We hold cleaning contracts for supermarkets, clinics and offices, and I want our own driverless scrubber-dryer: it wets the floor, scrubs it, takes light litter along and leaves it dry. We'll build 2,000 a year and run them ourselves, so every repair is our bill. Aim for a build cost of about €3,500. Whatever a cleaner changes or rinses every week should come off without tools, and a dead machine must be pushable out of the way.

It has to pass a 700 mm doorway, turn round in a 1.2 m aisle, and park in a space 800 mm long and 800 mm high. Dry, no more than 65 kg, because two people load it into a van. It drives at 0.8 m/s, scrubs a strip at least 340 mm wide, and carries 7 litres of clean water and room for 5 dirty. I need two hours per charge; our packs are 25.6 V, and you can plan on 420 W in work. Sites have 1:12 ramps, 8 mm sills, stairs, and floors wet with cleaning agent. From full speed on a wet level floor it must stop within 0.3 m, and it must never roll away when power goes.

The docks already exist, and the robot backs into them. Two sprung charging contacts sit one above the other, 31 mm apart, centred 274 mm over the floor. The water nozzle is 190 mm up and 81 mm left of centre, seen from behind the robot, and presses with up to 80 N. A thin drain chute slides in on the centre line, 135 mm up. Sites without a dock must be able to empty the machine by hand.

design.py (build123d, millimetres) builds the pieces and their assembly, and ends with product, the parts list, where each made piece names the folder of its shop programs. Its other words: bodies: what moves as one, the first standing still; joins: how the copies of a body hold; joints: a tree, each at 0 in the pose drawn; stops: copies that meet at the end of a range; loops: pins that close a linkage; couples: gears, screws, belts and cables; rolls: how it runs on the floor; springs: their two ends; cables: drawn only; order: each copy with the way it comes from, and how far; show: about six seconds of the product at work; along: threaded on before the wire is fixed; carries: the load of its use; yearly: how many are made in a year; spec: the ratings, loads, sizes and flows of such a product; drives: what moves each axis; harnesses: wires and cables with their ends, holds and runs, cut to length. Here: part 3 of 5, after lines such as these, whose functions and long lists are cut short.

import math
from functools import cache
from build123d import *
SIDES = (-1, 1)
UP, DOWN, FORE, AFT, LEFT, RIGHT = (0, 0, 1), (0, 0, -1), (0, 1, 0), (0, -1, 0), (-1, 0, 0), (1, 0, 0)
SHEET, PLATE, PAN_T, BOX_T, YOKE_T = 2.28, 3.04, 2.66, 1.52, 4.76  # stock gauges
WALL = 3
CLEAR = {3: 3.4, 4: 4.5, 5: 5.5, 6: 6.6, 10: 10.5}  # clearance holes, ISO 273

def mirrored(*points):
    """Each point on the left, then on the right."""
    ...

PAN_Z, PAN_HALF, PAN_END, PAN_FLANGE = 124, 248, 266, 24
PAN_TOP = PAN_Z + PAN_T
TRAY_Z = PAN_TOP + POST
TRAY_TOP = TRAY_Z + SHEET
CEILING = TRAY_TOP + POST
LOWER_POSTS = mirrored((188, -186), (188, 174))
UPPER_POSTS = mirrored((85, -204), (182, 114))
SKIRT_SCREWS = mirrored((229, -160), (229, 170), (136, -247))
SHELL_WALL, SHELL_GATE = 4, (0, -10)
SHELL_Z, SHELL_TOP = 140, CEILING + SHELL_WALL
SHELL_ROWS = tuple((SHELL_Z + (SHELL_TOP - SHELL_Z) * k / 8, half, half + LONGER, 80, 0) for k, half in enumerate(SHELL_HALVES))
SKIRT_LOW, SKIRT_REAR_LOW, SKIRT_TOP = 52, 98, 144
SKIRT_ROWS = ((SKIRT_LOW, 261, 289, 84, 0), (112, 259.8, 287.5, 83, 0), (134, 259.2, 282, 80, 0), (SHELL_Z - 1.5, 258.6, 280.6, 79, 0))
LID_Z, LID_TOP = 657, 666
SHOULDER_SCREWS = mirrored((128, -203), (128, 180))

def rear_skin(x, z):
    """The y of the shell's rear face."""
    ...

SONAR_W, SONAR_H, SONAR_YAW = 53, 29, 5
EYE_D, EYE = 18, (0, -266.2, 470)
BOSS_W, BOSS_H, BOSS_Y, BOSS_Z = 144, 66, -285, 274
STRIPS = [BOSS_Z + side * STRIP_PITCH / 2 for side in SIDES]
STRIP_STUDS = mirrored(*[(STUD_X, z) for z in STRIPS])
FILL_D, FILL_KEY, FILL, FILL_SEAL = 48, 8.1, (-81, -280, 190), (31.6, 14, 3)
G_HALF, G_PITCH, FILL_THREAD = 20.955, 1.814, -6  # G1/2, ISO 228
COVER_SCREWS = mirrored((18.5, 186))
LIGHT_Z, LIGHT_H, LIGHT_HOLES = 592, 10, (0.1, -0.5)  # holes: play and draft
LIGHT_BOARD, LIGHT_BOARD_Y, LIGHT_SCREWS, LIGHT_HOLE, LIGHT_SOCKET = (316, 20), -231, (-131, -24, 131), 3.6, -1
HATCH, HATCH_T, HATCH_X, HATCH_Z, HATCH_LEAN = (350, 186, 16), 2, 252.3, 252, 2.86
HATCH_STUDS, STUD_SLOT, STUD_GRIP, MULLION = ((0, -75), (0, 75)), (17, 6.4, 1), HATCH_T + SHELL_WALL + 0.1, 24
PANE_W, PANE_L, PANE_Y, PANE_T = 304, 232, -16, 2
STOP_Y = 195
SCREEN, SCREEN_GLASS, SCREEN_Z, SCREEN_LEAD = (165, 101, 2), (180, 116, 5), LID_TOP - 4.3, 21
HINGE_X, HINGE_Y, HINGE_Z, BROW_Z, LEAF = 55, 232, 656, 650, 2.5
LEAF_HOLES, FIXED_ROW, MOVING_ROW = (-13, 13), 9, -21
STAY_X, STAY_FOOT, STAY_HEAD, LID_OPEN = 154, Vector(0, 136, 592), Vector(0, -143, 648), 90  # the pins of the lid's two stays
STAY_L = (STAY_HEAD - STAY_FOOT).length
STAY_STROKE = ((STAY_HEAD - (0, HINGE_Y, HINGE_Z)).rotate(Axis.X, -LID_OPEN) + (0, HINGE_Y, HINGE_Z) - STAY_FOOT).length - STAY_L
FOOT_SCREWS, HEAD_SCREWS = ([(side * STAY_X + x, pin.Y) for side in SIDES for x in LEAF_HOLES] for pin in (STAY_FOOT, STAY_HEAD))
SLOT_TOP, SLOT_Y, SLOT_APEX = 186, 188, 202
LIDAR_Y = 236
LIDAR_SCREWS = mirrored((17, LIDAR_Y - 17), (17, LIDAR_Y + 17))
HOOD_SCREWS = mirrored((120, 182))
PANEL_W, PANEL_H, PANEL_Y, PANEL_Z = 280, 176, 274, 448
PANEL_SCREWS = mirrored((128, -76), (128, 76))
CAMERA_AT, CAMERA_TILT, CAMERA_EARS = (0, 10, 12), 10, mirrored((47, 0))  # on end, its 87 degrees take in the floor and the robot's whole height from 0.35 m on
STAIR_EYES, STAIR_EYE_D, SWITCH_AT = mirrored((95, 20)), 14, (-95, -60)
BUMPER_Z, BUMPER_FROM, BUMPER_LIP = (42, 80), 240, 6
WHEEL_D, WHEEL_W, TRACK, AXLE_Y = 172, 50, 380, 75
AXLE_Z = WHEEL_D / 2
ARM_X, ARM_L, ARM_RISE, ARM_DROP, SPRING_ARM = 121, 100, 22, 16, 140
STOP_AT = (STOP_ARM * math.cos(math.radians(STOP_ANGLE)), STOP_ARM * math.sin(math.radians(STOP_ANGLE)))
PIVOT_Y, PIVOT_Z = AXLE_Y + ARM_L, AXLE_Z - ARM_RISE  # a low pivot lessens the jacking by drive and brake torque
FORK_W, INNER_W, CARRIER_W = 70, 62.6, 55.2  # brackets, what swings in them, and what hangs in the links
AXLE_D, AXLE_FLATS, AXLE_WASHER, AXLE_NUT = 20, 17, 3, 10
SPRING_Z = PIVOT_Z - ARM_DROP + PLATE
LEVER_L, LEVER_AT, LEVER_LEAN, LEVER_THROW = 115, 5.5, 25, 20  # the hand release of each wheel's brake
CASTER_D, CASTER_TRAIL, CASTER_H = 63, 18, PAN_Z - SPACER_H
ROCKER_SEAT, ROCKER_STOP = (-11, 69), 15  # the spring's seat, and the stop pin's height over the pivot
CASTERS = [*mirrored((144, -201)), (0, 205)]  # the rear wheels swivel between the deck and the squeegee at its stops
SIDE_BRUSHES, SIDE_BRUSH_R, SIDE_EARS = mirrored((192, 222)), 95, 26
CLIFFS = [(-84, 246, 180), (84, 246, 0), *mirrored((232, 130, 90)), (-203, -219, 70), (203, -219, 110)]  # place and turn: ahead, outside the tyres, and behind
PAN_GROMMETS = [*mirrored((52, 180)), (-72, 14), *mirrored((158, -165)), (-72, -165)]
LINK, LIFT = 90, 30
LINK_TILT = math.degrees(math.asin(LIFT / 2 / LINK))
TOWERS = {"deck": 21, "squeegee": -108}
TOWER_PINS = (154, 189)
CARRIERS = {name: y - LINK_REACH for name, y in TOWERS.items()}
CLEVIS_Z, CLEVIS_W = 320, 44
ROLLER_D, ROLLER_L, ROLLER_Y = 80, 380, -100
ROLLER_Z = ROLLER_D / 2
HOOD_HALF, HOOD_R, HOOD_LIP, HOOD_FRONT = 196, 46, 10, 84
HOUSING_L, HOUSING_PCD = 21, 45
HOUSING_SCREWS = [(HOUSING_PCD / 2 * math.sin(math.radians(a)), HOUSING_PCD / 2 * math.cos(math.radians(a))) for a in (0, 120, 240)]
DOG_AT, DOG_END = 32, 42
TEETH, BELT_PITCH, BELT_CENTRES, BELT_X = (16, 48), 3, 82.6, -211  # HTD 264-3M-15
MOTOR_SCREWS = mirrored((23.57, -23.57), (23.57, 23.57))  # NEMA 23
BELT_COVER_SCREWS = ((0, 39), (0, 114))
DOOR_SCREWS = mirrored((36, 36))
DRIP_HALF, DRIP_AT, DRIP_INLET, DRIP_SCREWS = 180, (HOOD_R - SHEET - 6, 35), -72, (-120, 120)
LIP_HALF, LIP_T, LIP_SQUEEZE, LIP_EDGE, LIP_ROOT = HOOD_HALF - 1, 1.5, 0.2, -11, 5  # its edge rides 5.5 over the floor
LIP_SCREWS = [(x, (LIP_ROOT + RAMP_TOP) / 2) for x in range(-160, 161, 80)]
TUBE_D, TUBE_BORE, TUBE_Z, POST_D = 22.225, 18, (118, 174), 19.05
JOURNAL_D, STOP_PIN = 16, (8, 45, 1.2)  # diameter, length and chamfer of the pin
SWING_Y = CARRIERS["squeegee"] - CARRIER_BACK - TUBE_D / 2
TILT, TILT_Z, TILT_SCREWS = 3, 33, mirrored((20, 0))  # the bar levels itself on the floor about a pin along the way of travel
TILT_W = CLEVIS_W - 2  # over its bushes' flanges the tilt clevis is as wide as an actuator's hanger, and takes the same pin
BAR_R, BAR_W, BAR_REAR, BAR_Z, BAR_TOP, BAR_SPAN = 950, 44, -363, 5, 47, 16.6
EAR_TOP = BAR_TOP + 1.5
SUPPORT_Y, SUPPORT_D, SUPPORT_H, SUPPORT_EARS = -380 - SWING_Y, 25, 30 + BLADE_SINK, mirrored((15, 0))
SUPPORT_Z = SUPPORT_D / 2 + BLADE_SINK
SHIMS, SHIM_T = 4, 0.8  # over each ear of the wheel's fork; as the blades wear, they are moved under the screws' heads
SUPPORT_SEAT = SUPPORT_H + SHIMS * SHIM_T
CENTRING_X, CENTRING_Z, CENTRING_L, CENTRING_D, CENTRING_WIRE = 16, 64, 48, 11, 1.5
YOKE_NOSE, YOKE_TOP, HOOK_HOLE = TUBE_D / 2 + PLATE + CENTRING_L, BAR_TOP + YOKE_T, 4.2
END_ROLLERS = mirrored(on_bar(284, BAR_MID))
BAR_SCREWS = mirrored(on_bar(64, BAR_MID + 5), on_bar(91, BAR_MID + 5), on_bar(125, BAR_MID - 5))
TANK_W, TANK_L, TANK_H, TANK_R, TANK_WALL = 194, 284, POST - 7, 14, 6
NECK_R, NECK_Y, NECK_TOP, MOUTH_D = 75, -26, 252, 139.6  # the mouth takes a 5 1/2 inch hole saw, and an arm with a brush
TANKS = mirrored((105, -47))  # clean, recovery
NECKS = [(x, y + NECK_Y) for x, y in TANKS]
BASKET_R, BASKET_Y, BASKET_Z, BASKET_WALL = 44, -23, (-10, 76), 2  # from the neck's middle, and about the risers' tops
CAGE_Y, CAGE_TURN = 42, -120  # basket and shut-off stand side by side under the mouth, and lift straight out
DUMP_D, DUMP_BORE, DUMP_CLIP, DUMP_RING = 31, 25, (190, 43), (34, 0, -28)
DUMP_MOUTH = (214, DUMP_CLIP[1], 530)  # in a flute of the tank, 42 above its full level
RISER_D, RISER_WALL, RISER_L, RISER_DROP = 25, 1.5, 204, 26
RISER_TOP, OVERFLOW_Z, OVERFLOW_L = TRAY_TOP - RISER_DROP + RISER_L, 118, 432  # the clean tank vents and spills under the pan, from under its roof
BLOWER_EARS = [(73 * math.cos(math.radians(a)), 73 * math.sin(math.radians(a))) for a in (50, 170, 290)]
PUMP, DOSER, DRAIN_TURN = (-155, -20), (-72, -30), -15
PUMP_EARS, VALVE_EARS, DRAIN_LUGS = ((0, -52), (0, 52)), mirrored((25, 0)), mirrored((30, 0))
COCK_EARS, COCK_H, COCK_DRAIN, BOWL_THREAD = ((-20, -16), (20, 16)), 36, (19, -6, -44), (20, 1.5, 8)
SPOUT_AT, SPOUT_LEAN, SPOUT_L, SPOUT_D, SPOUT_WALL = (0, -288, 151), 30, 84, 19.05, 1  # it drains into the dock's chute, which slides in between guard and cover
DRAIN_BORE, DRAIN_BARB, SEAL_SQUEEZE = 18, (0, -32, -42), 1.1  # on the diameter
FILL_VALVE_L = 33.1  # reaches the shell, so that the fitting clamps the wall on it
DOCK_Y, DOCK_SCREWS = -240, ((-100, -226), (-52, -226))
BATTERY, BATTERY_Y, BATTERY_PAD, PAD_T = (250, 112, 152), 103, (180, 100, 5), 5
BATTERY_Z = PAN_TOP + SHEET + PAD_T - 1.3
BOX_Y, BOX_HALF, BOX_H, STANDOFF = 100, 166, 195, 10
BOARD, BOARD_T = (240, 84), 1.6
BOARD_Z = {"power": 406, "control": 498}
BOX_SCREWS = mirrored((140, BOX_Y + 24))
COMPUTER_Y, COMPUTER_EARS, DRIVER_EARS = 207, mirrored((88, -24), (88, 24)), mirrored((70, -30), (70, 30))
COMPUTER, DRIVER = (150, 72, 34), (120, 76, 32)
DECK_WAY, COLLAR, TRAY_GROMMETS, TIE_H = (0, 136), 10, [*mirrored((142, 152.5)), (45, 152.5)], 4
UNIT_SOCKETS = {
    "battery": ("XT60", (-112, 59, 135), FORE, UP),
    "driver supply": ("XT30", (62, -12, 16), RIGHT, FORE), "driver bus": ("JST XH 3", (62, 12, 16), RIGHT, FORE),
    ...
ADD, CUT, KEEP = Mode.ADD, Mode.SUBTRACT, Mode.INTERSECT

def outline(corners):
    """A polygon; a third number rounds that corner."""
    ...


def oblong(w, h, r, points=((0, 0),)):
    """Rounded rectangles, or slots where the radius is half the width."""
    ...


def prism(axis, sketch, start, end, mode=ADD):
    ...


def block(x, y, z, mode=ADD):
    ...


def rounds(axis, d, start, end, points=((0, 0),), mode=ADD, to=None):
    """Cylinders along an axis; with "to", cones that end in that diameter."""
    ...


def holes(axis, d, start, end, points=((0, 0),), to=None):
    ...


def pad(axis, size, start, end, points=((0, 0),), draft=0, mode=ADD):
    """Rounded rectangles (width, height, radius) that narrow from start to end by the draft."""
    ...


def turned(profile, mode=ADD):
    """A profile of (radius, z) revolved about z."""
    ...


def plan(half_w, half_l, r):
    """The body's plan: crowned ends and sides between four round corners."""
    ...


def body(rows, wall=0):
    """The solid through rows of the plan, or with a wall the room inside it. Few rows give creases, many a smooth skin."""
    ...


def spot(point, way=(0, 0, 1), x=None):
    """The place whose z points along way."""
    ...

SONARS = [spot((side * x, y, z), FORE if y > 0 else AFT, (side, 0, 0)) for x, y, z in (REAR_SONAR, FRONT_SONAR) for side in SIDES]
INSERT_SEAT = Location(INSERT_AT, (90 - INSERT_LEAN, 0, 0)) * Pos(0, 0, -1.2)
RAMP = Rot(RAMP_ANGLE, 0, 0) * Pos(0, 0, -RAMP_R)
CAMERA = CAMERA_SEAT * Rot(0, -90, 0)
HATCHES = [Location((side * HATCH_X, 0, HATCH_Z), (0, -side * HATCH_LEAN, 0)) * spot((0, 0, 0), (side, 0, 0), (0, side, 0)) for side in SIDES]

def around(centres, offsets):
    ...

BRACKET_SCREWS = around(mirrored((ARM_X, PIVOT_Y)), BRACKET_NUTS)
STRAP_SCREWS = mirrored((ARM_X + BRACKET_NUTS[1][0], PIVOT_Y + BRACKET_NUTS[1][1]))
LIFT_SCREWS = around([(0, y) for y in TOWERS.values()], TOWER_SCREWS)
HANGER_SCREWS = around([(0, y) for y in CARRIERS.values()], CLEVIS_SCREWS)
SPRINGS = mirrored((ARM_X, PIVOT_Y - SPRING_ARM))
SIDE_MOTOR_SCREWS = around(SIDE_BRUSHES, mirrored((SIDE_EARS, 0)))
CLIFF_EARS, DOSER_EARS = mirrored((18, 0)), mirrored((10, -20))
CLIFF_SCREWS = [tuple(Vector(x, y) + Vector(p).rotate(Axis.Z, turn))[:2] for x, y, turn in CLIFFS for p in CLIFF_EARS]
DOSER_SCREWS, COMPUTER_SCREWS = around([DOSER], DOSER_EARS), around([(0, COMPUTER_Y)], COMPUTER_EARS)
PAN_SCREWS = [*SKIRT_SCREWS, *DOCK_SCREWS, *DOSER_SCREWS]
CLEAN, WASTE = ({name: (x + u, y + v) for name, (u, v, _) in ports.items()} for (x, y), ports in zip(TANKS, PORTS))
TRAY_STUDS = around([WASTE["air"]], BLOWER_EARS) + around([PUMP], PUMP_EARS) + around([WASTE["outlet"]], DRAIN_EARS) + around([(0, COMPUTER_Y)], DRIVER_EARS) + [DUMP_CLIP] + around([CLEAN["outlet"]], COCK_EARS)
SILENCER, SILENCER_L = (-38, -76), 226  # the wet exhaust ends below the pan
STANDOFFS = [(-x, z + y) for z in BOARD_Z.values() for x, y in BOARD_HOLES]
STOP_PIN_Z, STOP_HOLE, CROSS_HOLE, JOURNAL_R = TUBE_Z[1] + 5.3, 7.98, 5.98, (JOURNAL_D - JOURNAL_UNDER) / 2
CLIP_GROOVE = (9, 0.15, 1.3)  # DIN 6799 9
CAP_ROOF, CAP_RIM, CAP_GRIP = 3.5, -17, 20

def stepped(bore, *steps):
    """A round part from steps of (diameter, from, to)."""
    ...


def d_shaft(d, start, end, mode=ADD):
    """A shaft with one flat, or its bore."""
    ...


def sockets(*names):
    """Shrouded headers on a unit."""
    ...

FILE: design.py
def scrub_roller():
    half = ROLLER_L / 2
    with BuildPart() as part:
        with BuildSketch():
            Circle(25)
            with PolarLocations(33, 16):
                Rectangle(18, 5)
            Circle(ROLLER_D / 2, mode=KEEP)
        extrude(amount=half, both=True)
        holes("Z", 16, -half, half)
        for side in SIDES:
            holes("Z", 42, side * half, side * (half - 15))
            holes("Z", 22.2, side * half, side * (half - 35.2))
            block((-20.5, 20.5), (-3.1, 3.1), (side * half, side * (half - 30)), CUT)
    return part.part


SIDE_HUB, SIDE_CATCH = (22, 36), 30  # a sprung ball in the shaft holds the brush, which pulls off downward by hand


@cache
def side_motor():
    with BuildPart() as part:
        pad("Z", (2 * SIDE_EARS + 12, 20, 8), PAN_Z - 3, PAN_Z)
        rounds("Z", 35, 66, PAN_Z)
        rounds("Z", 37, SIDE_HUB[1] + 4, 66)
        holes("Z", 8.1, SIDE_HUB[1], 56)
        holes("Z", 14.2, 51.9, 56.1)
        holes("Z", CLEAR[4], PAN_Z - 3, PAN_Z, mirrored((SIDE_EARS, 0)))
        sockets("side motor")
    return part.part


@cache
def side_shaft():
    with BuildPart() as part:
        rounds("Z", 8, SIDE_HUB[1], 56)
        rounds("Z", 14, 52, 56)
        d_shaft(8, SIDE_HUB[0] + 2, SIDE_HUB[1])
        with Locations((-3, 0, SIDE_CATCH)):
            Sphere(1.5)
    return part.part


@cache
def side_brush():
    root, tip = Vector(20, 0, 29), Vector(SIDE_BRUSH_R - 2, 0, 4.3)
    with BuildPart() as part:
        rounds("Z", 60, *SIDE_HUB, to=48)
        with PolarLocations(0, 14):
            with Locations(Plane(root, z_dir=tip - root)):
                Cone(2.5, 4.5, (tip - root).length, align=(Align.CENTER, Align.CENTER, Align.MIN))
        d_shaft(8.1, SIDE_HUB[0] + 2, SIDE_HUB[1], CUT)
        holes("Z", 9.2, SIDE_CATCH - 1.1, SIDE_CATCH + 1.1)  # groove for the shaft's ball
    return part.part


def ears(points, t, width=14, hole=CLEAR[4]):
    """Lugs from the middle out to each fixing hole, from z = 0 to t."""
    for x, y in points:
        reach = math.hypot(x, y)
        prism("Z", Rot(0, 0, math.degrees(math.atan2(y, x))) * oblong(reach + width, width, width, [(reach / 2, 0)]), 0, t)
    holes("Z", hole, 0, t, points)


def blower():
    with BuildPart() as part:
        ears(BLOWER_EARS, -3)
        turned([(0, 0), (64, 0, 5), (64, -52, 8), (43, -52), (43, -118, 5), (0, -118)])
        prism("Z", Rot(0, 0, math.degrees(math.atan2(SILENCER[1], SILENCER[0]))) * oblong(50, 30, 1, [(62, 0)]), -14, -46)
        rounds("Z", 40, -10, -SILENCER_L, [SILENCER])
        holes("Z", RISER_D - 0.04, 0, -30)
        holes("Z", 116, -27, -42)
        prism("Z", Rot(0, 0, math.degrees(math.atan2(SILENCER[1], SILENCER[0]))) * oblong(44, 24, 1, [(62, 0)]), -22, -42, CUT)
        holes("Z", 28, -20, -SILENCER_L, [SILENCER])
        with BuildSketch(Plane.XY.offset(-118)):
            with PolarLocations(26, 14):
                SlotOverall(20, 4, rotation=20)
        extrude(amount=4, mode=CUT)
        sockets("blower")
    return part.part


BARB_Z = -22


def pump():
    with BuildPart() as part:
        ears(PUMP_EARS, -3)
        pad("Y", (40, 40, 6), -42, -8, [(0, -21)])
        rounds("Y", 32, -8, 42, [(0, -18)])
        rounds("Y", 4, -42, -54, [(-13, BARB_Z)])
        rounds("Z", 4, -41, -53, [(0, -25)])
        sockets("pump")
    return part.part


def dosing_valve():
    with BuildPart() as part:
        ears(DOSER_EARS, 3)
        pad("Z", (34, 24, 3), 0, 32)
        pad("Z", (20, 22, 2), 32, 58, [(7, 0)])
        rounds("Z", 4, 32, 44, [(-11, 0)])
        rounds("Y", 4, 12, 20, [(0, 24)])
        sockets("doser")
    return part.part


def drain_valve():
    with BuildPart() as part:
        ears(DRAIN_LUGS, -3)
        rounds("Z", RISER_D, 0, SHEET + TANK_WALL)
        rounds("Z", 36, 0, -58)
        pad("Z", (38, 40, 5), -58, -98)
        rounds("Y", SPOUT_D, 0, DRAIN_BARB[1], [DRAIN_BARB[::2]])
        holes("Z", 20, 10, -51)
        holes("Y", 16, 0, DRAIN_BARB[1], [DRAIN_BARB[::2]])
        sockets("drain")
    return part.part


def drain_hose():
    """Pushed 10 over the valve's barb and over the spout"""
    ends = [Plane(DRAIN * spot(DRAIN_BARB, AFT)), Plane(SPOUT * spot((0, 0, SPOUT_L), DOWN))]
    with BuildPart() as part:
        with BuildLine() as way:
            Line(ends[0].offset(-10).origin, ends[0].origin)
            Spline(*[e.origin for e in ends], tangents=[e.z_dir for e in ends])
            Line(ends[1].origin, ends[1].offset(10).origin)
        with BuildSketch(ends[0].offset(-10)):
            Circle(DRAIN_BORE / 2 + 2.5)
            Circle(DRAIN_BORE / 2, mode=CUT)
        sweep(path=way.wire())
    return part.part


def dump_hose():
    """Parked upright behind the right service door. Led out of it, it is unplugged above the water line and lowered over a drain or bucket"""
    barb, clip, mouth = Vector(*WASTE["hose"], TRAY_TOP - 30), Vector(*DUMP_CLIP, TRAY_Z) + DUMP_RING, Vector(DUMP_MOUTH)
    down, up = barb - (0, 0, 10), Vector(clip.X, clip.Y, barb.Z - 10)
    with BuildPart() as part:
        with BuildLine() as way:
            Line(barb + (0, 0, 22), down)
            TangentArc(down, up, tangent=DOWN)
            Line(up, clip + (0, 0, 60))
            Spline(clip + (0, 0, 60), mouth - (0, 0, 25), tangents=[UP, UP])
            Line(mouth - (0, 0, 25), mouth)
        with BuildSketch(Plane(barb + (0, 0, 22))):
            Circle(DUMP_D / 2)
            Circle(DUMP_BORE / 2, mode=CUT)
        sweep(path=way.wire())
    return part.part


def hose_clamp():
    with BuildPart() as part:
        rounds("Z", DUMP_D + 1, 0, 9)
        rounds("X", 8, -10, 12, [(-DUMP_D / 2 - 4, 4.5)])
        holes("Z", DUMP_D - 0.6, 0, 9)
    return part.part


def hose_clip():
    x, _, z = DUMP_RING
    with BuildPart() as part:
        block((-8, 8), (-8, 8), (0, z - 8))
        block((0, x), (-8, 8), (z + 8, z - 8))
        rounds("Z", DUMP_D + 5, z - 8, z + 8, [(x, 0)])
        holes("Z", DUMP_D - 0.4, z - 8, z + 8, [(x, 0)])
        block((x - 13, x + 13), (0, -DUMP_D), (z + 8, z - 8), CUT)
        holes("Z", 12, -3, z - 8)
        holes("Z", CLEAR[4], 0, -3)
    return part.part


def hose_plug():
    with BuildPart() as part:
        add(stepped(0, (DUMP_BORE + 1, -20, 0), (DUMP_D + 3, 0, 4)))
        pad("Z", (30, 5, 2), 4, 16)
    return part.part


def fill_valve():
    """A G1/2 wall-plate elbow with a check valve; z points out of the robot"""
    with BuildPart() as part:
        ears(VALVE_EARS, 3)
        rounds("Z", 28, 0, FILL_VALVE_L)
        rounds("Y", 8, 0, 28, [(0, 9)])
        holes("Z", G_HALF, 14, FILL_VALVE_L)
        holes("Z", 8, 6, 14)
        holes("Y", 6, 0, 28, [(0, 9)])
    return part.part


def fill_elbow():
    with BuildPart() as part:
        rounds("Z", RISER_D - 2 * RISER_WALL - 0.1, 0, 16)
        rounds("Z", RISER_D, 0, -22)
        rounds("Y", 8, 0, -26, [(0, -13)])
        holes("Z", 14, 16, -18)
        holes("Y", 6, 0, -26, [(0, -13)])
    return part.part


def tank_cock():
    """Its lever sends the clean tank through the strainer to the pump, or down the drain hose, or shuts it so that the bowl can come off"""
    x, y, z = COCK_DRAIN
    with BuildPart() as part:
        ears(COCK_EARS, -3)
        rounds("Z", 16, 0, SHEET + TANK_WALL)
        rounds("Z", 26, 0, -COCK_H)
        rounds("Y", 4, 0, 22, [(0, BARB_Z)])
        pad("Z", (x + 6, 12, 6), BARB_Z + 6, BARB_Z - 6, [(x / 2 + 3, y)])
        rounds("Z", 8, BARB_Z, z, [(x, y)])
        holes("Z", 10, SHEET + TANK_WALL, BARB_Z)
        holes("X", 12.05, -13, 8, [(0, BARB_Z + 4)])
        holes("Z", BOWL_THREAD[0], -COCK_H, BOWL_THREAD[2] + 1 - COCK_H)
    return part.part


def cock_lever():
    with BuildPart() as part:
        rounds("Z", 12, -7.9, 15)
        pad("Z", (40, 14, 7), 14, 20, [(13, 0)])
    return part.part


def strainer_bowl():
    d, _, length = BOWL_THREAD
    with BuildPart() as part:
        turned([(d / 2 - 2, length), (d / 2 - 2, -32), (0, -32), (0, -34), (13, -34, 3), (13, 0), (d / 2, 0), (d / 2, length)])
    return part.part


def float_shutoff():
    """On the air riser's top, under the tank's roof: the ball rises in its cage and shuts the intake"""
    cage = [(0, CAGE_Y)]
    with BuildPart() as part:
        rounds("Z", 31, -10, 0)
        pad("Z", (32, CAGE_Y + 32, 16), 0, 19, [(0, CAGE_Y / 2)])
        rounds("Z", 41, -58, 2, cage)
        holes("Z", RISER_D - 0.2, -10, 0)
        holes("Z", 22, -1, 3, [(0, 0), *cage])
        pad("Z", (28, CAGE_Y + 28, 14), 2, 17, [(0, CAGE_Y / 2)], mode=CUT)
        holes("Z", 37, -56, -1, cage)
        block((-30, 30), (CAGE_Y - 9, CAGE_Y + 9), (-52, -6), CUT)
        block((-9, 9), (CAGE_Y, CAGE_Y + 30), (-52, -6), CUT)
    return part.part


def float_ball():
    with BuildPart() as part:
        Sphere(17)
    return part.part


def battery():
    with BuildPart() as part:
        block((-BATTERY[0] / 2, BATTERY[0] / 2), (-BATTERY[1] / 2, BATTERY[1] / 2), (0, BATTERY[2]))
        fillet(part.edges(), 5)
        sockets("battery")
        x, y, z = UNIT_SOCKETS["battery"][1]
        rounds("Y", 3.5, y - 9, y - 1, [(x, z - 3.6), (x, z + 3.6)])
    return part.part


def finned_box(size, points, hole, fins, *ports):
    """An aluminium case on a base plate"""
    w, l, h = size
    with BuildPart() as part:
        pad("Z", (2 * points[-1][0] + 12, l, 4), 0, 3)
        pad("Z", (w, l, 4), 3, h)
        pad("Z", (w + 2, 4, 0.5), h - 4, h, [(0, y) for y in fins], mode=CUT)
        holes("Z", hole, 0, 3, points)
        sockets(*ports)
    return part.part


def computer():
    return finned_box(COMPUTER, COMPUTER_EARS, 4, range(-4, 29, 8), "computer supply", "computer link", "rear port", "screen port", "camera port", "lidar port")


def wheel_driver():
    return finned_box(DRIVER, DRIVER_EARS, 5, range(-28, 5, 8), "driver supply", "driver bus", "left wheel", "right wheel", "left feedback", "right feedback")


@cache
def level_sensor(full):
    with BuildPart() as part:
        add(stepped(0, (24, -16, -2), (16, -2, 12), (8, 12, full + 15), (15, 20, 38), (15, full - 9, full + 9)))
        sockets("level")
    return part.part


def lidar():
    with BuildPart() as part:
        pad("Z", (50, 50, 8), 0, -12)
        turned([(0, -12), (24, -12), (22, -36, 3), (0, -36)])
        holes("Z", 3, 0, -8, [(x, y - LIDAR_Y) for x, y in LIDAR_SCREWS])
        sockets("lidar")
    return part.part


def depth_camera():
    with BuildPart() as part:
        pad("Y", (104, 24, 10), -22, 0)
        pad("Y", (80, 18, 9), 0, LEAF)
        holes("Y", 9, LEAF, LEAF - 0.6, [(x, 0) for x in (-28, -6, 10, 28)])
        holes("Y", 3, 0, -8, CAMERA_EARS)
        sockets("camera")
    return part.part


def rear_camera():
    with BuildPart() as part:
        pad("Z", (40, 12, 3), -18, 0)
        holes("Z", 8, -1, 0)
    return part.part


def screen():
    with BuildPart() as part:
        pad("Z", SCREEN_GLASS, 0, 1.5)
        pad("Z", SCREEN, -13.5, 0)
        sockets("screen")
    return part.part


def rocker_switch():
    with BuildPart() as part:
        block((-9.5, 9.5), (-6.35, 6.35), (-11, 0))
        block((-3.9, 3.9), (-2.4, 2.4), (-17.1, -11))
        block((-10.5, 10.5), (-7.5, 7.5), (0, 2))
        prism("Y", outline([(-8.3, 2), (8.3, 2), (8.3, 5), (-8.3, 3)]), -5, 5)
        prism("Y", outline([(-10.1, -LEAF - 0.05), (-9.4, -8), (9.4, -8), (10.1, -LEAF - 0.05)]), -3, 3)
    return part.part


@cache
def cliff_sensor():
    with BuildPart() as part:
        ears(CLIFF_EARS, -3, 9, CLEAR[3])
        pad("Z", (26, 16, 2), 0, -20)
        holes("Z", 7, -20, -19, mirrored((6, 0)))
        sockets("cliff")
    return part.part


def safety_edge():
    """Its steel-cored channel grips the skirt's rim"""
    _, w, l, r, _ = SKIRT_ROWS[0]
    with BuildPart() as part:
        prism("Z", plan(w + 1.5, l + 12, r), *BUMPER_Z)
        fillet(part.edges().filter_by(Plane.XY), 5)
        with BuildPart(mode=CUT):
            add(body(SKIRT_ROWS))
            add(body(SKIRT_ROWS, WALL - 0.04), mode=CUT)
        prism("Z", plan(w - 2, l - 2, r - 2), SKIRT_LOW + 14, BUMPER_Z[1], CUT)
        prism("Z", plan(w - BUMPER_LIP, l - BUMPER_LIP, r - BUMPER_LIP), *BUMPER_Z, CUT)
        block((-300, 300), (BUMPER_FROM, 320), BUMPER_Z, KEEP)
    return part.part


@cache
def sonar():
    """A twin head whose bezel is turned with the skin."""
    with BuildPart() as bezel:
        pad("Z", (SONAR_W, SONAR_H, SONAR_H / 2), 0, 2)
        chamfer(bezel.faces().sort_by(Axis.Z)[-1].edges(), 1)
        rounds("Z", 20, 2, 2.8, mirrored((11.5, 0)))
        holes("Z", 15, 1.6, 2.8, mirrored((11.5, 0)))
    with BuildPart() as part:
        pad("Z", (SONAR_W - 7.2, SONAR_H - 7.2, SONAR_H / 2), -18, 4)
        split(bisect_by=Plane(Rot(0, SONAR_YAW, 0)), keep=Keep.BOTTOM)
        add(bezel.part, rotation=(0, SONAR_YAW, 0))
        sockets("sensor")
    return part.part


def dock_eye():
    with BuildPart() as part:
        turned([(0, -18), (EYE_D / 2 - 2.1, -18), (EYE_D / 2 - 2.1, 0), (EYE_D / 2, 0), (EYE_D / 2 - 0.8, 1.6), (5.5, 1.6), (5, 0.8), (0, 1.4)])
        sockets("sensor")
    return part.part


def stair_sensor():
    """It looks 45 degrees down, at the floor 0.55 m ahead of the front castor"""
    with BuildPart() as part:
        pad("Z", (24, 24, 4), 0, 2)
        prism("X", outline([(-9, 2), (9, 2), (-3, 14), (-9, 14, 2)]), -9, 9)
        with Locations(Location((0, 3, 8), (-45, 0, 0))):
            holes("Z", 5, -0.6, 0.6, mirrored((4, 0)))
        rounds("Z", STAIR_EYE_D - 0.2, 0, -18)
        sockets("sensor")
    return part.part


def stop_button():
    with BuildPart() as part:
        turned([(0, -38), (10, -38), (10, -14), (11, -14), (11, 0), (14, 0), (14, 6, 1), (9, 8), (9, 17), (15, 18), (15, 26, 3), (0, 28)])
    return part.part


@cache
def hinge_base():
    """About its pin"""
    low = BROW_Z - HINGE_Z
    with BuildPart() as part:
        block((-20, 20), (-3, 15), (low, low + LEAF))
        for side in SIDES:
            pad("X", (8, 10, 3.9), side * 8.1, side * 20, [(0, -1)])
        block((-8.1, 8.1), (-3, 4.5), (low + 1, 0), CUT)
        rounds("X", 4, -10, 10)
        holes("Z", 4, low, 0, [(x, FIXED_ROW) for x in LEAF_HOLES])
    return part.part


@cache
def hinge_leaf():
    z = (LID_Z - HINGE_Z - LEAF, LID_Z - HINGE_Z)
    with BuildPart() as part:
        block((-20, 20), (MOVING_ROW - 7, -6), z)
        block((-8, 8), (-7, 0), z)
        rounds("X", 8, -8, 8)
        holes("X", 4, -8, 8)
        holes("Z", 4, *z, [(x, MOVING_ROW) for x in LEAF_HOLES])
    return part.part


def stay_bracket(seat, t, hole):
    """A plate with a fork, about the fork's pin; the plate's outer face lies at z = seat"""
    way = math.copysign(1, seat)
    with BuildPart() as part:
        pad("Z", (36, 24, 4), seat, seat - way * t)
        for side in SIDES:
            prism("X", outline([(-10, seat), (-5, -5 * way, 3), (5, -5 * way, 3), (10, seat)]), side * 2.1, side * 4.1)
        rounds("X", 5, -5, 5)
        holes("Z", hole, seat, 0, [(x, 0) for x in LEAF_HOLES])
    return part.part


@cache
def stay_tube():
    """From the foot's pin along z. The sleeve on the rod's piston rubs in it with 25 N, and the piston meets its end when the lid is open"""
    with BuildPart() as part:
        pad("X", (10, 20, 5), -2, 2, [(0, 5)])
        rounds("Z", 14, 12, STAY_L - 45)
        holes("Z", 8.05, 20, STAY_L)
        holes("Z", 11.05, 20, 45 + STAY_STROKE)
        holes("X", 5.05, -2, 2)
    return part.part


@cache
def stay_rod():
    with BuildPart() as part:
        rounds("Z", 11, 25, 27)
        rounds("Z", 11, 42, 45)
        rounds("Z", 8, 27, STAY_L - 12)
        pad("X", (10, 20, 5), -2, 2, [(0, STAY_L - 5)])
        holes("X", 5.05, -2, 2, [(0, STAY_L)])
    return part.part


@cache
def door_stud():
    with BuildPart() as part:
        rounds("Z", 21, 0, 2, to=19)
        rounds("Z", 6, 0, -STUD_GRIP - 3)
        pad("Z", (6, 16, 1), -STUD_GRIP, -STUD_GRIP - 3)
        pad("Z", (17, 3, 1.4), 1, 9)  # the wing lies along the way of travel when shut
    return part.part


@cache
def tie_mount():
    with BuildPart() as part:
        pad("Z", (19, 19, 3), 0, 1)
        block((-3.5, 3.5), (-2, 2), (1, TIE_H))
        block((-2, 2), (-2, 2), (1, TIE_H - 1.2), CUT)
    return part.part


# ======== Where each copy stands
def on(points, z, way=UP):
    return [spot((x, y, z), way) for x, y in points]

def inside_shell(points, more=0):
    """Seated on the inside of the rear wall."""
    return [spot((x, rear_skin(x, z) + SHELL_WALL + 0.18 + more, z), FORE) for x, z in points]


HOME = [Location()]
DECK, SQUEEGEE, PANEL = Pos(0, ROLLER_Y, ROLLER_Z), Pos(0, SWING_Y, 0), Pos(0, PANEL_Y, PANEL_Z)
PIVOTS = on(mirrored((ARM_X, PIVOT_Y)), PIVOT_Z)
HUBS = [spot((side * (ARM_X + INNER_W / 2), AXLE_Y, AXLE_Z), (side, 0, 0)) for side in SIDES]
LINKS = [Location((0, y, z), (LINK_TILT, 0, 0)) for y in TOWERS.values() for z in TOWER_PINS]
HANGERS = on([(0, y) for y in CARRIERS.values()], CLEVIS_Z)
PINS = ([at * spot((-side * FORK_W / 2, *p), (side, 0, 0)) for at, side in zip(PIVOTS, SIDES) for p in ((0, 0), STOP_AT)]
        + [at * spot((FORK_W / 2, y, 0), LEFT) for at in LINKS for y in (0, -LINK)])
HANGER_PINS = [at * spot((CLEVIS_W / 2, 0, 0), LEFT) for at in HANGERS]
TILT_PINS = [SQUEEGEE * spot((0, -CLEVIS_W / 2, TILT_Z), FORE)]
BUSHES = ([at * spot((side * INNER_W / 2, 0, 0), (side, 0, 0)) for at in PIVOTS + LINKS for side in SIDES]
          + [at * spot((side * (INNER_W / 2 - SHEET), -LINK, 0), (-side, 0, 0)) for at in LINKS for side in SIDES])
SPINDLES = [DECK * spot((-HOOD_HALF, 0, 0), LEFT, AFT), DECK * spot((HOOD_HALF + PLATE, 0, 0), RIGHT)]
BEARINGS = [at * Pos(0, 0, z) for at in SPINDLES for z in (-16, -8)]
MOTOR, BELT_PLANE = SPINDLES[0] * Pos(0, BELT_CENTRES, 0), Pos(0, 0, -BELT_X - HOOD_HALF)
RISERS = [tank[port] for tank in (CLEAN, WASTE) for port in ("air", "inlet")]
DRAIN, SPOUT = Location((*WASTE["outlet"], TRAY_Z), DRAIN_TURN), Location(SPOUT_AT, (-SPOUT_LEAN, 0, 0))
FILL_VALVE = spot((FILL[0], DOCK_Y, FILL[2]), AFT)
INTAKE, COCK = Location((*WASTE["air"], RISER_TOP), CAGE_TURN), Pos(*CLEAN["outlet"], TRAY_Z)
BOARDS = {name: spot((0, BOX_Y + STANDOFF, z), FORE, LEFT) for name, z in BOARD_Z.items()}
LIGHT = spot((0, LIGHT_BOARD_Y, LIGHT_Z), AFT)
HINGES = on(mirrored((HINGE_X, HINGE_Y)), HINGE_Z)
STAYS = [spot(STAY_FOOT + (side * STAY_X, 0, 0), tuple((STAY_HEAD - STAY_FOOT).normalized())) for side in SIDES]
MOUNTS, MOUNT_HOSTS = [], []  # the wiring adds to these

PLACES = {
    "Chassis pan": HOME,
    "Post": on(LOWER_POSTS, PAN_TOP) + on(UPPER_POSTS, TRAY_TOP),
    "Post screw": on(LOWER_POSTS, PAN_Z, DOWN) + on(LOWER_POSTS, TRAY_TOP) + on(UPPER_POSTS, TRAY_Z, DOWN) + on(UPPER_POSTS, SHELL_TOP + 1.6),
    "Shell washer": on(UPPER_POSTS, SHELL_TOP),
    "Tank tray": HOME,
    "Tray stud": on(TRAY_STUDS, TRAY_TOP, DOWN),
    "Tray nut": on(TRAY_STUDS, TRAY_Z - 3, DOWN),
    "Press nut": on(LIFT_SCREWS, PAN_Z, DOWN) + on(BRACKET_SCREWS, PAN_Z - SHEET, DOWN) + on(HANGER_SCREWS, TRAY_Z - SHEET, DOWN) + on(BOX_SCREWS, TRAY_Z, DOWN),
    "Pan nut": on(SIDE_MOTOR_SCREWS, PAN_TOP) + on(PAN_SCREWS, PAN_Z, DOWN),
    "Small press nut": on(CLIFF_SCREWS, PAN_TOP) + on(COMPUTER_SCREWS, TRAY_Z, DOWN),
    "Grommet": on(PAN_GROMMETS, PAN_Z) + on(TRAY_GROMMETS, TRAY_TOP - PAN_T),
    "Caster stem": on(CASTERS, 0),
    "Caster fork": on(CASTERS, 0),
    "Caster rocker": on(CASTERS, 0),
    "Caster spring": on(around(CASTERS, [(0, ROCKER_SEAT[0])]), ROCKER_SEAT[1]),
    "Caster wheel": [spot((x, y - CASTER_TRAIL, CASTER_D / 2), RIGHT) for x, y in CASTERS],
    "Caster spacer": on(CASTERS[:2], CASTER_H),
    "Caster doubler": on(CASTERS[2:], CASTER_H),
    "Caster nut": on(CASTERS, PAN_TOP),
    "Arm bracket": PIVOTS,
    "Wheel arm": PIVOTS,
    "Hub motor stator": HUBS,
    "Hub motor rotor": HUBS,
    "Tyre": HUBS,
    "Brake lever": [Location((at * Pos(0, 0, LEVER_AT + 1.5)).position, (LEVER_LEAN, 0, 0)) * spot((0, 0, 0), RIGHT, UP) for at in HUBS],
    "Axle spacer": [at * Pos(0, 0, PLATE - INNER_W) for at in HUBS],
    "Axle washer": [at * Pos(0, 0, -INNER_W - AXLE_WASHER) for at in HUBS],
    "Axle nut": [at * Pos(0, 0, -INNER_W - AXLE_WASHER - AXLE_NUT) for at in HUBS],
    "Wheel spring": on(SPRINGS, SPRING_Z),
    "Buffer": on(SPRINGS, SPRING_Z) + on(SPRINGS, PAN_Z, DOWN),
    "Buffer nut": on(SPRINGS, SPRING_Z - PLATE, DOWN) + on(SPRINGS, PAN_TOP),
    "Pivot pin": PINS,
    "Hanger pin": HANGER_PINS,
    "Pin clip": [at * Pos(0, 0, FORK_W + 0.65) for at in PINS] + [at * Pos(0, 0, CLEVIS_W + 0.65) for at in HANGER_PINS + TILT_PINS],
    "Pivot bush": BUSHES + [SQUEEGEE * spot((0, side * TILT_W / 2, TILT_Z), (0, side, 0)) for side in SIDES],
    "Battery tray": [Pos(0, BATTERY_Y, PAN_TOP)],
    "Battery pad": [Pos(0, BATTERY_Y, PAN_TOP + SHEET)],
    "Battery": [Pos(0, BATTERY_Y, BATTERY_Z)],
    "Battery strap": [Pos(0, STRAP_SCREWS[0][1], PAN_TOP + SHEET)],
    "Bracket screw": on([p for p in BRACKET_SCREWS if p not in STRAP_SCREWS], PAN_TOP + SHEET) + on(STRAP_SCREWS, PAN_TOP + 2 * SHEET),
    "Lift tower": on([(0, y) for y in TOWERS.values()], PAN_TOP),
    "Lift link": LINKS,
    "Frame screw": on(LIFT_SCREWS, PAN_TOP + SHEET) + on(HANGER_SCREWS, TRAY_TOP) + on(BOX_SCREWS, TRAY_TOP + BOX_T),
    "Actuator hanger": HANGERS,
    "Lift actuator": HANGERS,
    "Actuator rod": HANGERS,
    "Deck hood": [DECK],
    "Deck mast": [Pos(0, CARRIERS["deck"], 0)],
    "Drive plate": [DECK],
    "Deck arch": [DECK],
    "Roller door": [DECK],
    "Bearing housing": SPINDLES,
    "Bearing inner ring": BEARINGS,
    "Bearing outer ring": BEARINGS,
    "Lip seal": [at * Pos(0, 0, -HOUSING_L) for at in SPINDLES],
    "Drive spindle": SPINDLES[:1],
    "Idler spindle": SPINDLES[1:],
    "Spindle clip": [at * Pos(0, 0, CLIP_GROOVE[1]) for at in SPINDLES],
    "Cross pin": [at * spot((-20, 0, -DOG_AT), RIGHT) for at in SPINDLES],
    "Stop pin": [SQUEEGEE * spot((-STOP_PIN[1] / 2, 0, STOP_PIN_Z), RIGHT)],
    "Deck screw": [at * p for at in SPINDLES for p in on(HOUSING_SCREWS, PLATE)] + [MOTOR * p for p in on(MOTOR_SCREWS, PLATE)],
    "Scrub roller": [DECK * spot((PLATE / 2, 0, 0), RIGHT)],
    "Brush motor": [MOTOR],
    "Brush motor rotor": [MOTOR],
    "Motor pulley": [MOTOR * BELT_PLANE],
    "Roller pulley": [SPINDLES[0] * BELT_PLANE],
    "Pulley set screw": [SPINDLES[0] * BELT_PLANE * spot((18, 0, 0), RIGHT)],
    "Belt": [SPINDLES[0] * BELT_PLANE],
    "Belt cover": [SPINDLES[0] * Pos(0, 0, PLATE)],
    "Cover screw": [SPINDLES[0] * p for p in on(BELT_COVER_SCREWS, PLATE + 2)],
    "Drip bar screw": [DECK * spot((x, HOOD_R, DRIP_AT[1] - 11), FORE) for x in DRIP_SCREWS],
    "Drip bar": [DECK],
    "Drip bar plug": [DECK * spot((side * DRIP_HALF, *DRIP_AT), (side, 0, 0)) for side in SIDES],
    "Drip barb": [DECK * spot((DRIP_INLET, HOOD_R, DRIP_AT[1]), FORE)],
    "Tray rail": [DECK],
    "Sweeping lip": [DECK * RAMP],
    "Lip strip": [DECK * RAMP * Pos(0, 0, LIP_T - LIP_SQUEEZE)],
    "Lip screw": [DECK * RAMP * p for p in on(LIP_SCREWS, -BOX_T, DOWN)],
    "Debris tray": [DECK],
    "Weld nut": [SPINDLES[1] * p for p in on(DOOR_SCREWS, -PLATE, DOWN)],
    "Deck thumb screw": [SPINDLES[1] * p for p in on(DOOR_SCREWS, PLATE)],
    "Squeegee carrier": [Pos(0, CARRIERS["squeegee"], 0)],
    "Swing tube": [SQUEEGEE * Pos(0, 0, TUBE_Z[0])],
    "Swing bush": [spot((0, SWING_Y, z), way) for z, way in zip(TUBE_Z, (DOWN, UP))],
    "Swing post": [SQUEEGEE],
    "Yoke": [SQUEEGEE],
    "Tilt clevis": [SQUEEGEE],
    "Tilt pin": TILT_PINS,
    "Tilt screw": [SQUEEGEE * p for p in on(TILT_SCREWS, BAR_TOP - SHEET, DOWN)],
    "Centring spring": [spot((side * CENTRING_X, SWING_Y + YOKE_NOSE, CENTRING_Z), AFT) for side in SIDES],
    "Squeegee bar": [SQUEEGEE],
    "Blade core": [SQUEEGEE],
    "Front blade": [SQUEEGEE],
    "Rear blade": [SQUEEGEE],
    "Core insert": [SQUEEGEE * p for p in on(BAR_SCREWS, BAR_TOP - WALL)],
    "Clamp plate": [SQUEEGEE * Location((0, 0, YOKE_TOP + BOX_T / 2), (0, turn, 0)) for turn in (180, 0)],
    "Squeegee thumb screw": [SQUEEGEE * p for p in on(BAR_SCREWS[:4], YOKE_TOP + BOX_T) + on(BAR_SCREWS[4:], YOKE_TOP)],
    "End roller": [SQUEEGEE * p for p in on(END_ROLLERS, 0)],
    "Roller pin": [SQUEEGEE * p for p in on(END_ROLLERS, 0)],
    "Roller screw": [SQUEEGEE * p for p in on(END_ROLLERS, EAR_TOP)],
    "Support fork": [SQUEEGEE * Pos(0, SUPPORT_Y, 0)],
    "Support insert": [SQUEEGEE * spot((x, SUPPORT_Y, SUPPORT_SEAT), DOWN) for x, _ in SUPPORT_EARS],
    "Support shim": [SQUEEGEE * Pos(x, SUPPORT_Y, SUPPORT_SEAT - k * SHIM_T) for k in range(1, SHIMS + 1) for x, _ in SUPPORT_EARS],
    "Support screw": [SQUEEGEE * spot((x, SUPPORT_Y, SUPPORT_H - 1.5), DOWN) for x, _ in SUPPORT_EARS],
    "Support wheel": [SQUEEGEE * spot((0, SUPPORT_Y, SUPPORT_Z), RIGHT)],
    "Side brush motor": [spot((x, y, 0), UP, inboard) for (x, y), inboard in zip(SIDE_BRUSHES, (RIGHT, LEFT))],
    "Side brush shaft": on(SIDE_BRUSHES, 0),
    "Side brush": on(SIDE_BRUSHES, 0),
    "Unit screw": on(SIDE_MOTOR_SCREWS, PAN_Z - 3, DOWN) + on(DOSER_SCREWS, PAN_TOP + 3) + on(DOCK_SCREWS, PAN_TOP + SHEET),
    "Cliff sensor": [Location((x, y, PAN_Z), turn) for x, y, turn in CLIFFS],
    "Sensor screw": on(CLIFF_SCREWS, PAN_Z - 3, DOWN) + on(LIDAR_SCREWS, SLOT_TOP + WALL) + [PANEL * CAMERA * spot((x, LEAF, 0), FORE) for x, _ in CAMERA_EARS],
    "Tank": on(TANKS[:1], TRAY_TOP),
    "Recovery tank": on(TANKS[1:], TRAY_TOP),
    "Neck gasket": on(NECKS, TRAY_TOP + TANK_H),
    "Tank cap": on(NECKS, TRAY_TOP + NECK_TOP),
    "Cap gasket": on(NECKS, TRAY_TOP + NECK_TOP + CAP_ROOF - PAD_T),
    "Riser seal": on([*RISERS, WASTE["outlet"]], TRAY_TOP),
    "Port seal": on([CLEAN["outlet"], CLEAN["level"], WASTE["level"]], TRAY_TOP),
    "Overflow pipe": on(RISERS[:1], OVERFLOW_Z),
    "Riser": on(RISERS[1:], TRAY_TOP - RISER_DROP),
    "Level sensor": on([CLEAN["level"]], TRAY_TOP),
    "Waste level sensor": on([WASTE["level"]], TRAY_TOP),
    "Float shut-off": [INTAKE],
    "Float ball": [INTAKE * Pos(0, CAGE_Y, -39)],
    "Debris basket": on(around(NECKS[1:], [(0, BASKET_Y)]), RISER_TOP),
    "Dump barb": on([WASTE["hose"]], TRAY_TOP),
    "Dump hose": HOME,
    "Hose clamp": on([WASTE["hose"]], TRAY_TOP - 24),
    "Hose clip": on([DUMP_CLIP], TRAY_Z),
    "Hose plug": [spot(DUMP_MOUTH, UP, FORE)],
    "Tank cock": [COCK],
    "Cock lever": [COCK * spot((0, 0, BARB_Z + 4), LEFT)],
    "Strainer": [COCK * Pos(0, 0, -COCK_H)],
    "Fill elbow": on([CLEAN["inlet"]], TRAY_TOP - RISER_DROP),
    "Blower": on([WASTE["air"]], TRAY_Z),
    "Pump": on([PUMP], TRAY_Z),
    "Dosing valve": on([DOSER], PAN_TOP),
    "Drain valve": [DRAIN],
    "Dock bracket": HOME,
    "Drain spout": [SPOUT],
    "Drain hose": HOME,
    "Fill valve": [FILL_VALVE],
    "Valve screw": [FILL_VALVE * p for p in on(VALVE_EARS, 3)],
    "Valve nut": [FILL_VALVE * p for p in on(VALVE_EARS, -SHEET, DOWN)],
    "Fill fitting": [spot(FILL, AFT)],
    "Fill seal": [spot(FILL, AFT) * Pos(0, 0, 3)],
    "Board box": HOME,
    "Standoff": [spot((x, BOX_Y, z), FORE) for x, z in STANDOFFS],
    "Power board": [BOARDS["power"]],
    "Control board": [BOARDS["control"]],
    "Board screw": [spot((x, BOX_Y + STANDOFF + BOARD_T, z), FORE) for x, z in STANDOFFS],
    "Computer screw": on(COMPUTER_SCREWS, TRAY_TOP + 3),
    "Computer": on([(0, COMPUTER_Y)], TRAY_TOP),
    "Wheel driver": on([(0, COMPUTER_Y)], TRAY_Z, DOWN),
    "Skirt": HOME,
    "Skirt screw": on(SKIRT_SCREWS, PAN_TOP + WALL),
    "Bumper": HOME,
    "Lidar hood": HOME,
    "Lidar": on([(0, LIDAR_Y)], SLOT_TOP),
    "Main shell": HOME,
    "Service door": HATCHES,
    "Door stud": [at * p for at in HATCHES for p in on(HATCH_STUDS, HATCH_T)],
    "Sonar": SONARS,
    "Dock sensor": [spot(EYE, AFT)],
    "Contact plate": HOME,
    "Charging strip": [spot((0, BOSS_Y, z), AFT) for z in STRIPS],
    "Strip stud": [spot((x, BOSS_Y - SHEET, z), FORE) for x, z in STRIP_STUDS],
    "Strip nut": inside_shell(STRIP_STUDS) + inside_shell(STRIP_STUDS[::2], 4),
    "Drain cover": HOME,
    "Front panel": [PANEL],
    "Screen": [Pos(0, PANE_Y, SCREEN_Z)],
    "Depth camera": [PANEL * CAMERA],
    "Stair sensor": [PANEL * spot((x, LEAF, z), FORE) for x, z in STAIR_EYES],
    "Main switch": [PANEL * spot((SWITCH_AT[0], LEAF, SWITCH_AT[1]), FORE)],
    "Band": HOME,
    "Light strip": HOME,
    "Light board": [LIGHT],
    "Light screw": [spot((x, LIGHT_BOARD_Y, LIGHT_Z), FORE) for x in LIGHT_SCREWS],
    "Shoulder": HOME,
    "Shoulder window": [INSERT_SEAT],
    "Rear camera": [INSERT_SEAT],
    "Shoulder screw": on(SHOULDER_SCREWS, SHELL_TOP + 2 * WALL),
    "Lid": HOME,
    "Lid window": [Pos(0, PANE_Y, LID_TOP - 2.8)],
    "Hinge base": HINGES,
    "Hinge leaf": HINGES,
    "Stay foot": on(mirrored((STAY_X, STAY_FOOT.Y)), STAY_FOOT.Z),
    "Stay tube": STAYS,
    "Stay rod": STAYS,
    "Stay sleeve": STAYS,
    "Stay head": on(mirrored((STAY_X, STAY_HEAD.Y)), STAY_HEAD.Z),
    "Stay foot screw": on(FOOT_SCREWS, CEILING, DOWN),
    "Stay head screw": on(HEAD_SCREWS, LID_Z - LEAF, DOWN),
    "Stop button": on([(0, STOP_Y)], LID_TOP),
    "Button nut": on([(0, STOP_Y)], LID_TOP - WALL),
    "Hinge screw": [at * spot((x, MOVING_ROW, LID_Z - HINGE_Z - LEAF), DOWN) for at in HINGES for x in LEAF_HOLES]
    + [at * Pos(x, FIXED_ROW, BROW_Z - HINGE_Z + LEAF) for at in HINGES for x in LEAF_HOLES],
    "Trim screw": on(HOOD_SCREWS, SKIRT_TOP + LEAF) + [PANEL * spot((x, LEAF, z), FORE) for x, z in PANEL_SCREWS],
    "Drain cover screw": inside_shell(COVER_SCREWS),
    "Tie mount": MOUNTS,
}


def placed(name, piece):
    return [at * piece for at in PLACES[name]]


def of(name, *numbers):
    """Copies of a piece by their numbers, or all of them."""
    return [f"{name}-{n}" for n in numbers or range(1, len(PLACES[name]) + 1)]


def run(name, first, count):
    return of(name, *range(first, first + count))


def each(number, *names):
    return [f"{name}-{number}" for name in names]


# ======== Wiring
# Rails, all from the 25.6 V 35 Ah battery through the 30 A main fuse:
#   VM 25.6 V, 16 A in work and 28 A with every drive at its rating, behind two relays in series; each coil runs through its own contact of the stop button.
#     A third relay precharges it, and the control board tries each relay for a welded contact at every start. It feeds
#     the wheel driver (15 A fuse; "Wheel power", "CAN"), and from that both hub motors with their brakes, encoders and Hall sensors ("Left wheel", "Right wheel"),
#     the brush motor (7.5 A; "Brush") and the blower (15 A; "Blower"), each with its own driver, a speed input and a tacho output,
#     and +24V_AUX (3 A; "Board link") for the control board: two bridges for the lifts and a switch for the drain valve ("Right loom"),
#     switches for pump and dosing valve ("Left loom"), and a side brush on each loom. The looms also carry level, cliff, bumper and lift sensors.
#     When VM drops (stop button, main switch, fuse or BMS), springs apply both wheel brakes.
#   +12V 5 A, behind the main switch ("Main switch"): the computer ("Computer power", "Computer link"), and by USB the lidar, both cameras and the screen; they take 24 of its 60 W.
#   +5V 2 A, made on the control board from the switched battery (VIN): +3V3, sonars, dock sensor ("Rear sensors", "Front sonars"), cliff and stair sensors ("Stair sensors"), lights ("Light").
#   The dock's 29.2 V 10 A comes from the strips ("Charge") through a 15 A fuse and an ideal diode: a flat or switched-off robot charges, and off the dock the strips are dead.
# The power leads are of silicone, and each bears more than its fuse: AWG12 38 A, AWG16 21 A, AWG18 16 A.
LINK_NETS = ("+24V_AUX", "VIN", "DOCK_SENSE", "K3-", "K1-", "VIN", "GND", "GND", "BLOWER_FG", "BLOWER_PWM", "BRUSH_FG", "BRUSH_PWM", "K2-", "MID_SENSE")
POWER_SOCKETS = {
    "J1": ("XT60", ("GND", "BAT+")),
    "J2": ("XT30", ("GND", "DOCK+")),
    "J3": ("XT30", ("GND", "WHEELS+")),
    "J4": ("JST VH", ("BRUSH+", "GND", "BRUSH_PWM", "BRUSH_FG")),
    "J5": ("Mega-Fit", ("GND", "BLOWER+", "BLOWER_PWM", "BLOWER_FG")),
    "J6": ("JST VH", ("LOGIC+", "SWITCHED+")),
    "J7": ("JST XH", ("STOP+", "COIL_A", "STOP+", "COIL_B")),
    "J8": ("JST VH", ("+12V", None, "GND")),
    "J9": ("Micro-Fit", LINK_NETS),
}
CONTROL_SOCKETS = {
    "J1": ("Micro-Fit", LINK_NETS),
    "J2": ("JST PH", ("TX", "RX", "GND")),
    "J3": ("JST XH", ("CANH", "CANL", "GND")),
    "J4": ("JST XH", ("DECK_A", "DECK_B", "+3V3", "DECK_POS", "GND", "SQUEEGEE_A", "SQUEEGEE_B", "+3V3", "SQUEEGEE_POS", "GND")),
    "J5": ("JST XH", ("+24V_AUX", "PUMP-", "+24V_AUX", "DOSER-", "CLEAN_LOW", "CLEAN_HIGH", "GND")),
    "J6": ("JST XH", ("+24V_AUX", "DRAIN-", "WASTE_LOW", "WASTE_HIGH", "GND")),
    "J7": ("JST XH", ("+24V_AUX", "GND", "SIDE_L", "+5V", "CLIFF_L", "GND", "+5V", "FLANK_L", "GND", "+5V", "TAIL_L", "GND", "BUMPER", "GND")),
    "J8": ("JST XH", ("+24V_AUX", "GND", "SIDE_R", "+5V", "CLIFF_R", "GND", "+5V", "FLANK_R", "GND", "+5V", "TAIL_R", "GND")),
    "J9": ("JST PH", ("+5V", "SONAR_1", "GND", "+5V", "SONAR_2", "GND", "+5V", "DOCK_IR", "GND")),
    "J10": ("JST PH", ("+5V", "SONAR_3", "GND", "+5V", "SONAR_4", "GND")),
    "J11": ("JST PH", ("+5V", "LIGHT-")),
    "J13": ("JST XH", ("+5V", "STAIR_L", "GND", "+5V", "STAIR_R", "GND")),
}
HARNESSES, SIGNAL_COLOURS = [], ("yellow", "blue", "white", "green")


def power(ref):
    return {"board": "Power board-1", "ref": ref}


def control(ref):
    return {"board": "Control board-1", "ref": ref}


def end(name, number, by, at, out, row=None, **more):
    """A harness end on a copy, given in its piece's coordinates."""
    frame = Plane(PLACES[name][number - 1] * spot(at, out, row))
    return {"on": f"{name}-{number}", "by": by, "at": tuple(frame.origin), "out": tuple(frame.z_dir), "row": tuple(frame.x_dir), **more}


def plug(name, number, socket, **more):
    return end(name, number, *UNIT_SOCKETS[socket], **more)


def tie(host, at, normal, along, bundle=5, number=1):
    """Sticks a mount to a face, and ties the bundle to it."""
    frame = Plane(at, x_dir=along, z_dir=normal)
    MOUNTS.append(frame.location)
    MOUNT_HOSTS.append(f"{host}-{number}")
    return {"tie": f"Tie mount-{len(MOUNTS)}", "at": tuple(frame.origin + frame.z_dir * (TIE_H + bundle / 2 + 0.1)), "along": tuple(frame.x_dir)}


def under_tray(x, y, along=AFT, bundle=5):
    return tie("Tank tray", (x, y, TRAY_Z), DOWN, along, bundle)


def on_box(x, z, bundle):
    return tie("Board box", (x, BOX_Y + BOX_T, z), FORE, DOWN, bundle)


def on_deck(x, y, along):
    return tie("Main shell", (x, y, SHELL_TOP), UP, along, 3.4)


def on_face(host, room, side, near, along, bundle):
    """On the face of a solid that is nearest a point, outside it (1) or inside (-1)."""
    face = min(room.faces(), key=lambda f: f.distance_to(near))
    at = face.closest_points(near)[0]
    normal = face.normal_at(at) * side
    return tie(host, at, normal, normal.cross(Vector(along)).cross(normal), bundle)


def in_shell(*way):
    """Ties t1, t2 ... on the shell's inside, near points that each end in the bundle's size."""
    points = [Vector(p[:3]) for p in way]
    alongs = [b - a for a, b in zip([points[0], *points], [*points[1:], points[-1]])]
    return {f"t{k + 1}": on_face("Main shell", body(SHELL_ROWS, SHELL_WALL), -1, p, alongs[k], way[k][3]) for k, p in enumerate(points)}


def through(holds, first, last):
    """From tie to tie, with a little slack."""
    via = [f"t{first}"]
    for k in range(first + 1, last + 1):
        via += [round(1.03 * math.dist(holds[via[-1]]["at"], holds[f"t{k}"]["at"])) + 2, f"t{k}"]
    return via


def wires(ref, nets, first, unit, count, size, amps):
    """So many pins of a board's socket, from the first, go to a unit's pins in turn. Signals carry next to nothing."""
    pins = [(pin, net) for pin, net in enumerate(nets[ref][1], 1) if net and pin >= first][:count]
    colours = ["red" if "+" in net else "black" if net == "GND" else SIGNAL_COLOURS[pin % 4] for pin, net in pins]
    loaded = [colour in ("red", "black") or net.endswith(("-", "_A", "_B")) for colour, (_, net) in zip(colours, pins)]
    return [[net, f"{ref}.{pin}", f"{unit}.{k + 1}", f"{size} {colours[k]}", amps if loaded[k] else 0.02] for k, (pin, net) in enumerate(pins)]


def signals(ref, first, unit, count, amps=0.05):
    return wires(ref, CONTROL_SOCKETS, first, unit, count, "AWG24", amps)


def feed(ref, unit, count, size, amps):
    return wires(ref, POWER_SOCKETS, 1, unit, count, f"{size} silicone", amps)


def harness(name, after, ends, runs, holds=None, **contents):
    HARNESSES.append({"name": name, "after": after, "ends": ends, "holds": holds or {}, "runs": runs, **contents})


def ready_made(name, after, kind, d, a, b, *way, **more):
    harness(name, after, {"a": a, "b": b}, [["a", *way, "b"]], cables=[{"kind": kind, "d": d, "from": "a", "to": "b", **more}])


def covered(cover, *via):
    return {"via": via, "cover": cover}


# ---- Round the boards
harness("Battery", "@tray", {"J1": power("J1"), "pack": plug("Battery", 1, "battery")}, [["J1", 195, (-112, 190, 375), (-114, 208, 320), "pack"]], wires=feed("J1", "pack", 2, "AWG12", 29))
harness("Board link", "@board box", {"J9": power("J9"), "J1": control("J1")}, [["J9", 65, (54, 152, 453), "J1"]], wires=feed("J9", "J1", len(LINK_NETS), "AWG22", 1.5))
harness("Wheel power", "@board box", {"J3": power("J3"), "driver": plug("Wheel driver", 1, "driver supply")}, [["J3", 150, (112, 185, 375), (114, 214, 340), "driver"]], wires=feed("J3", "driver", 2, "AWG16", 13))
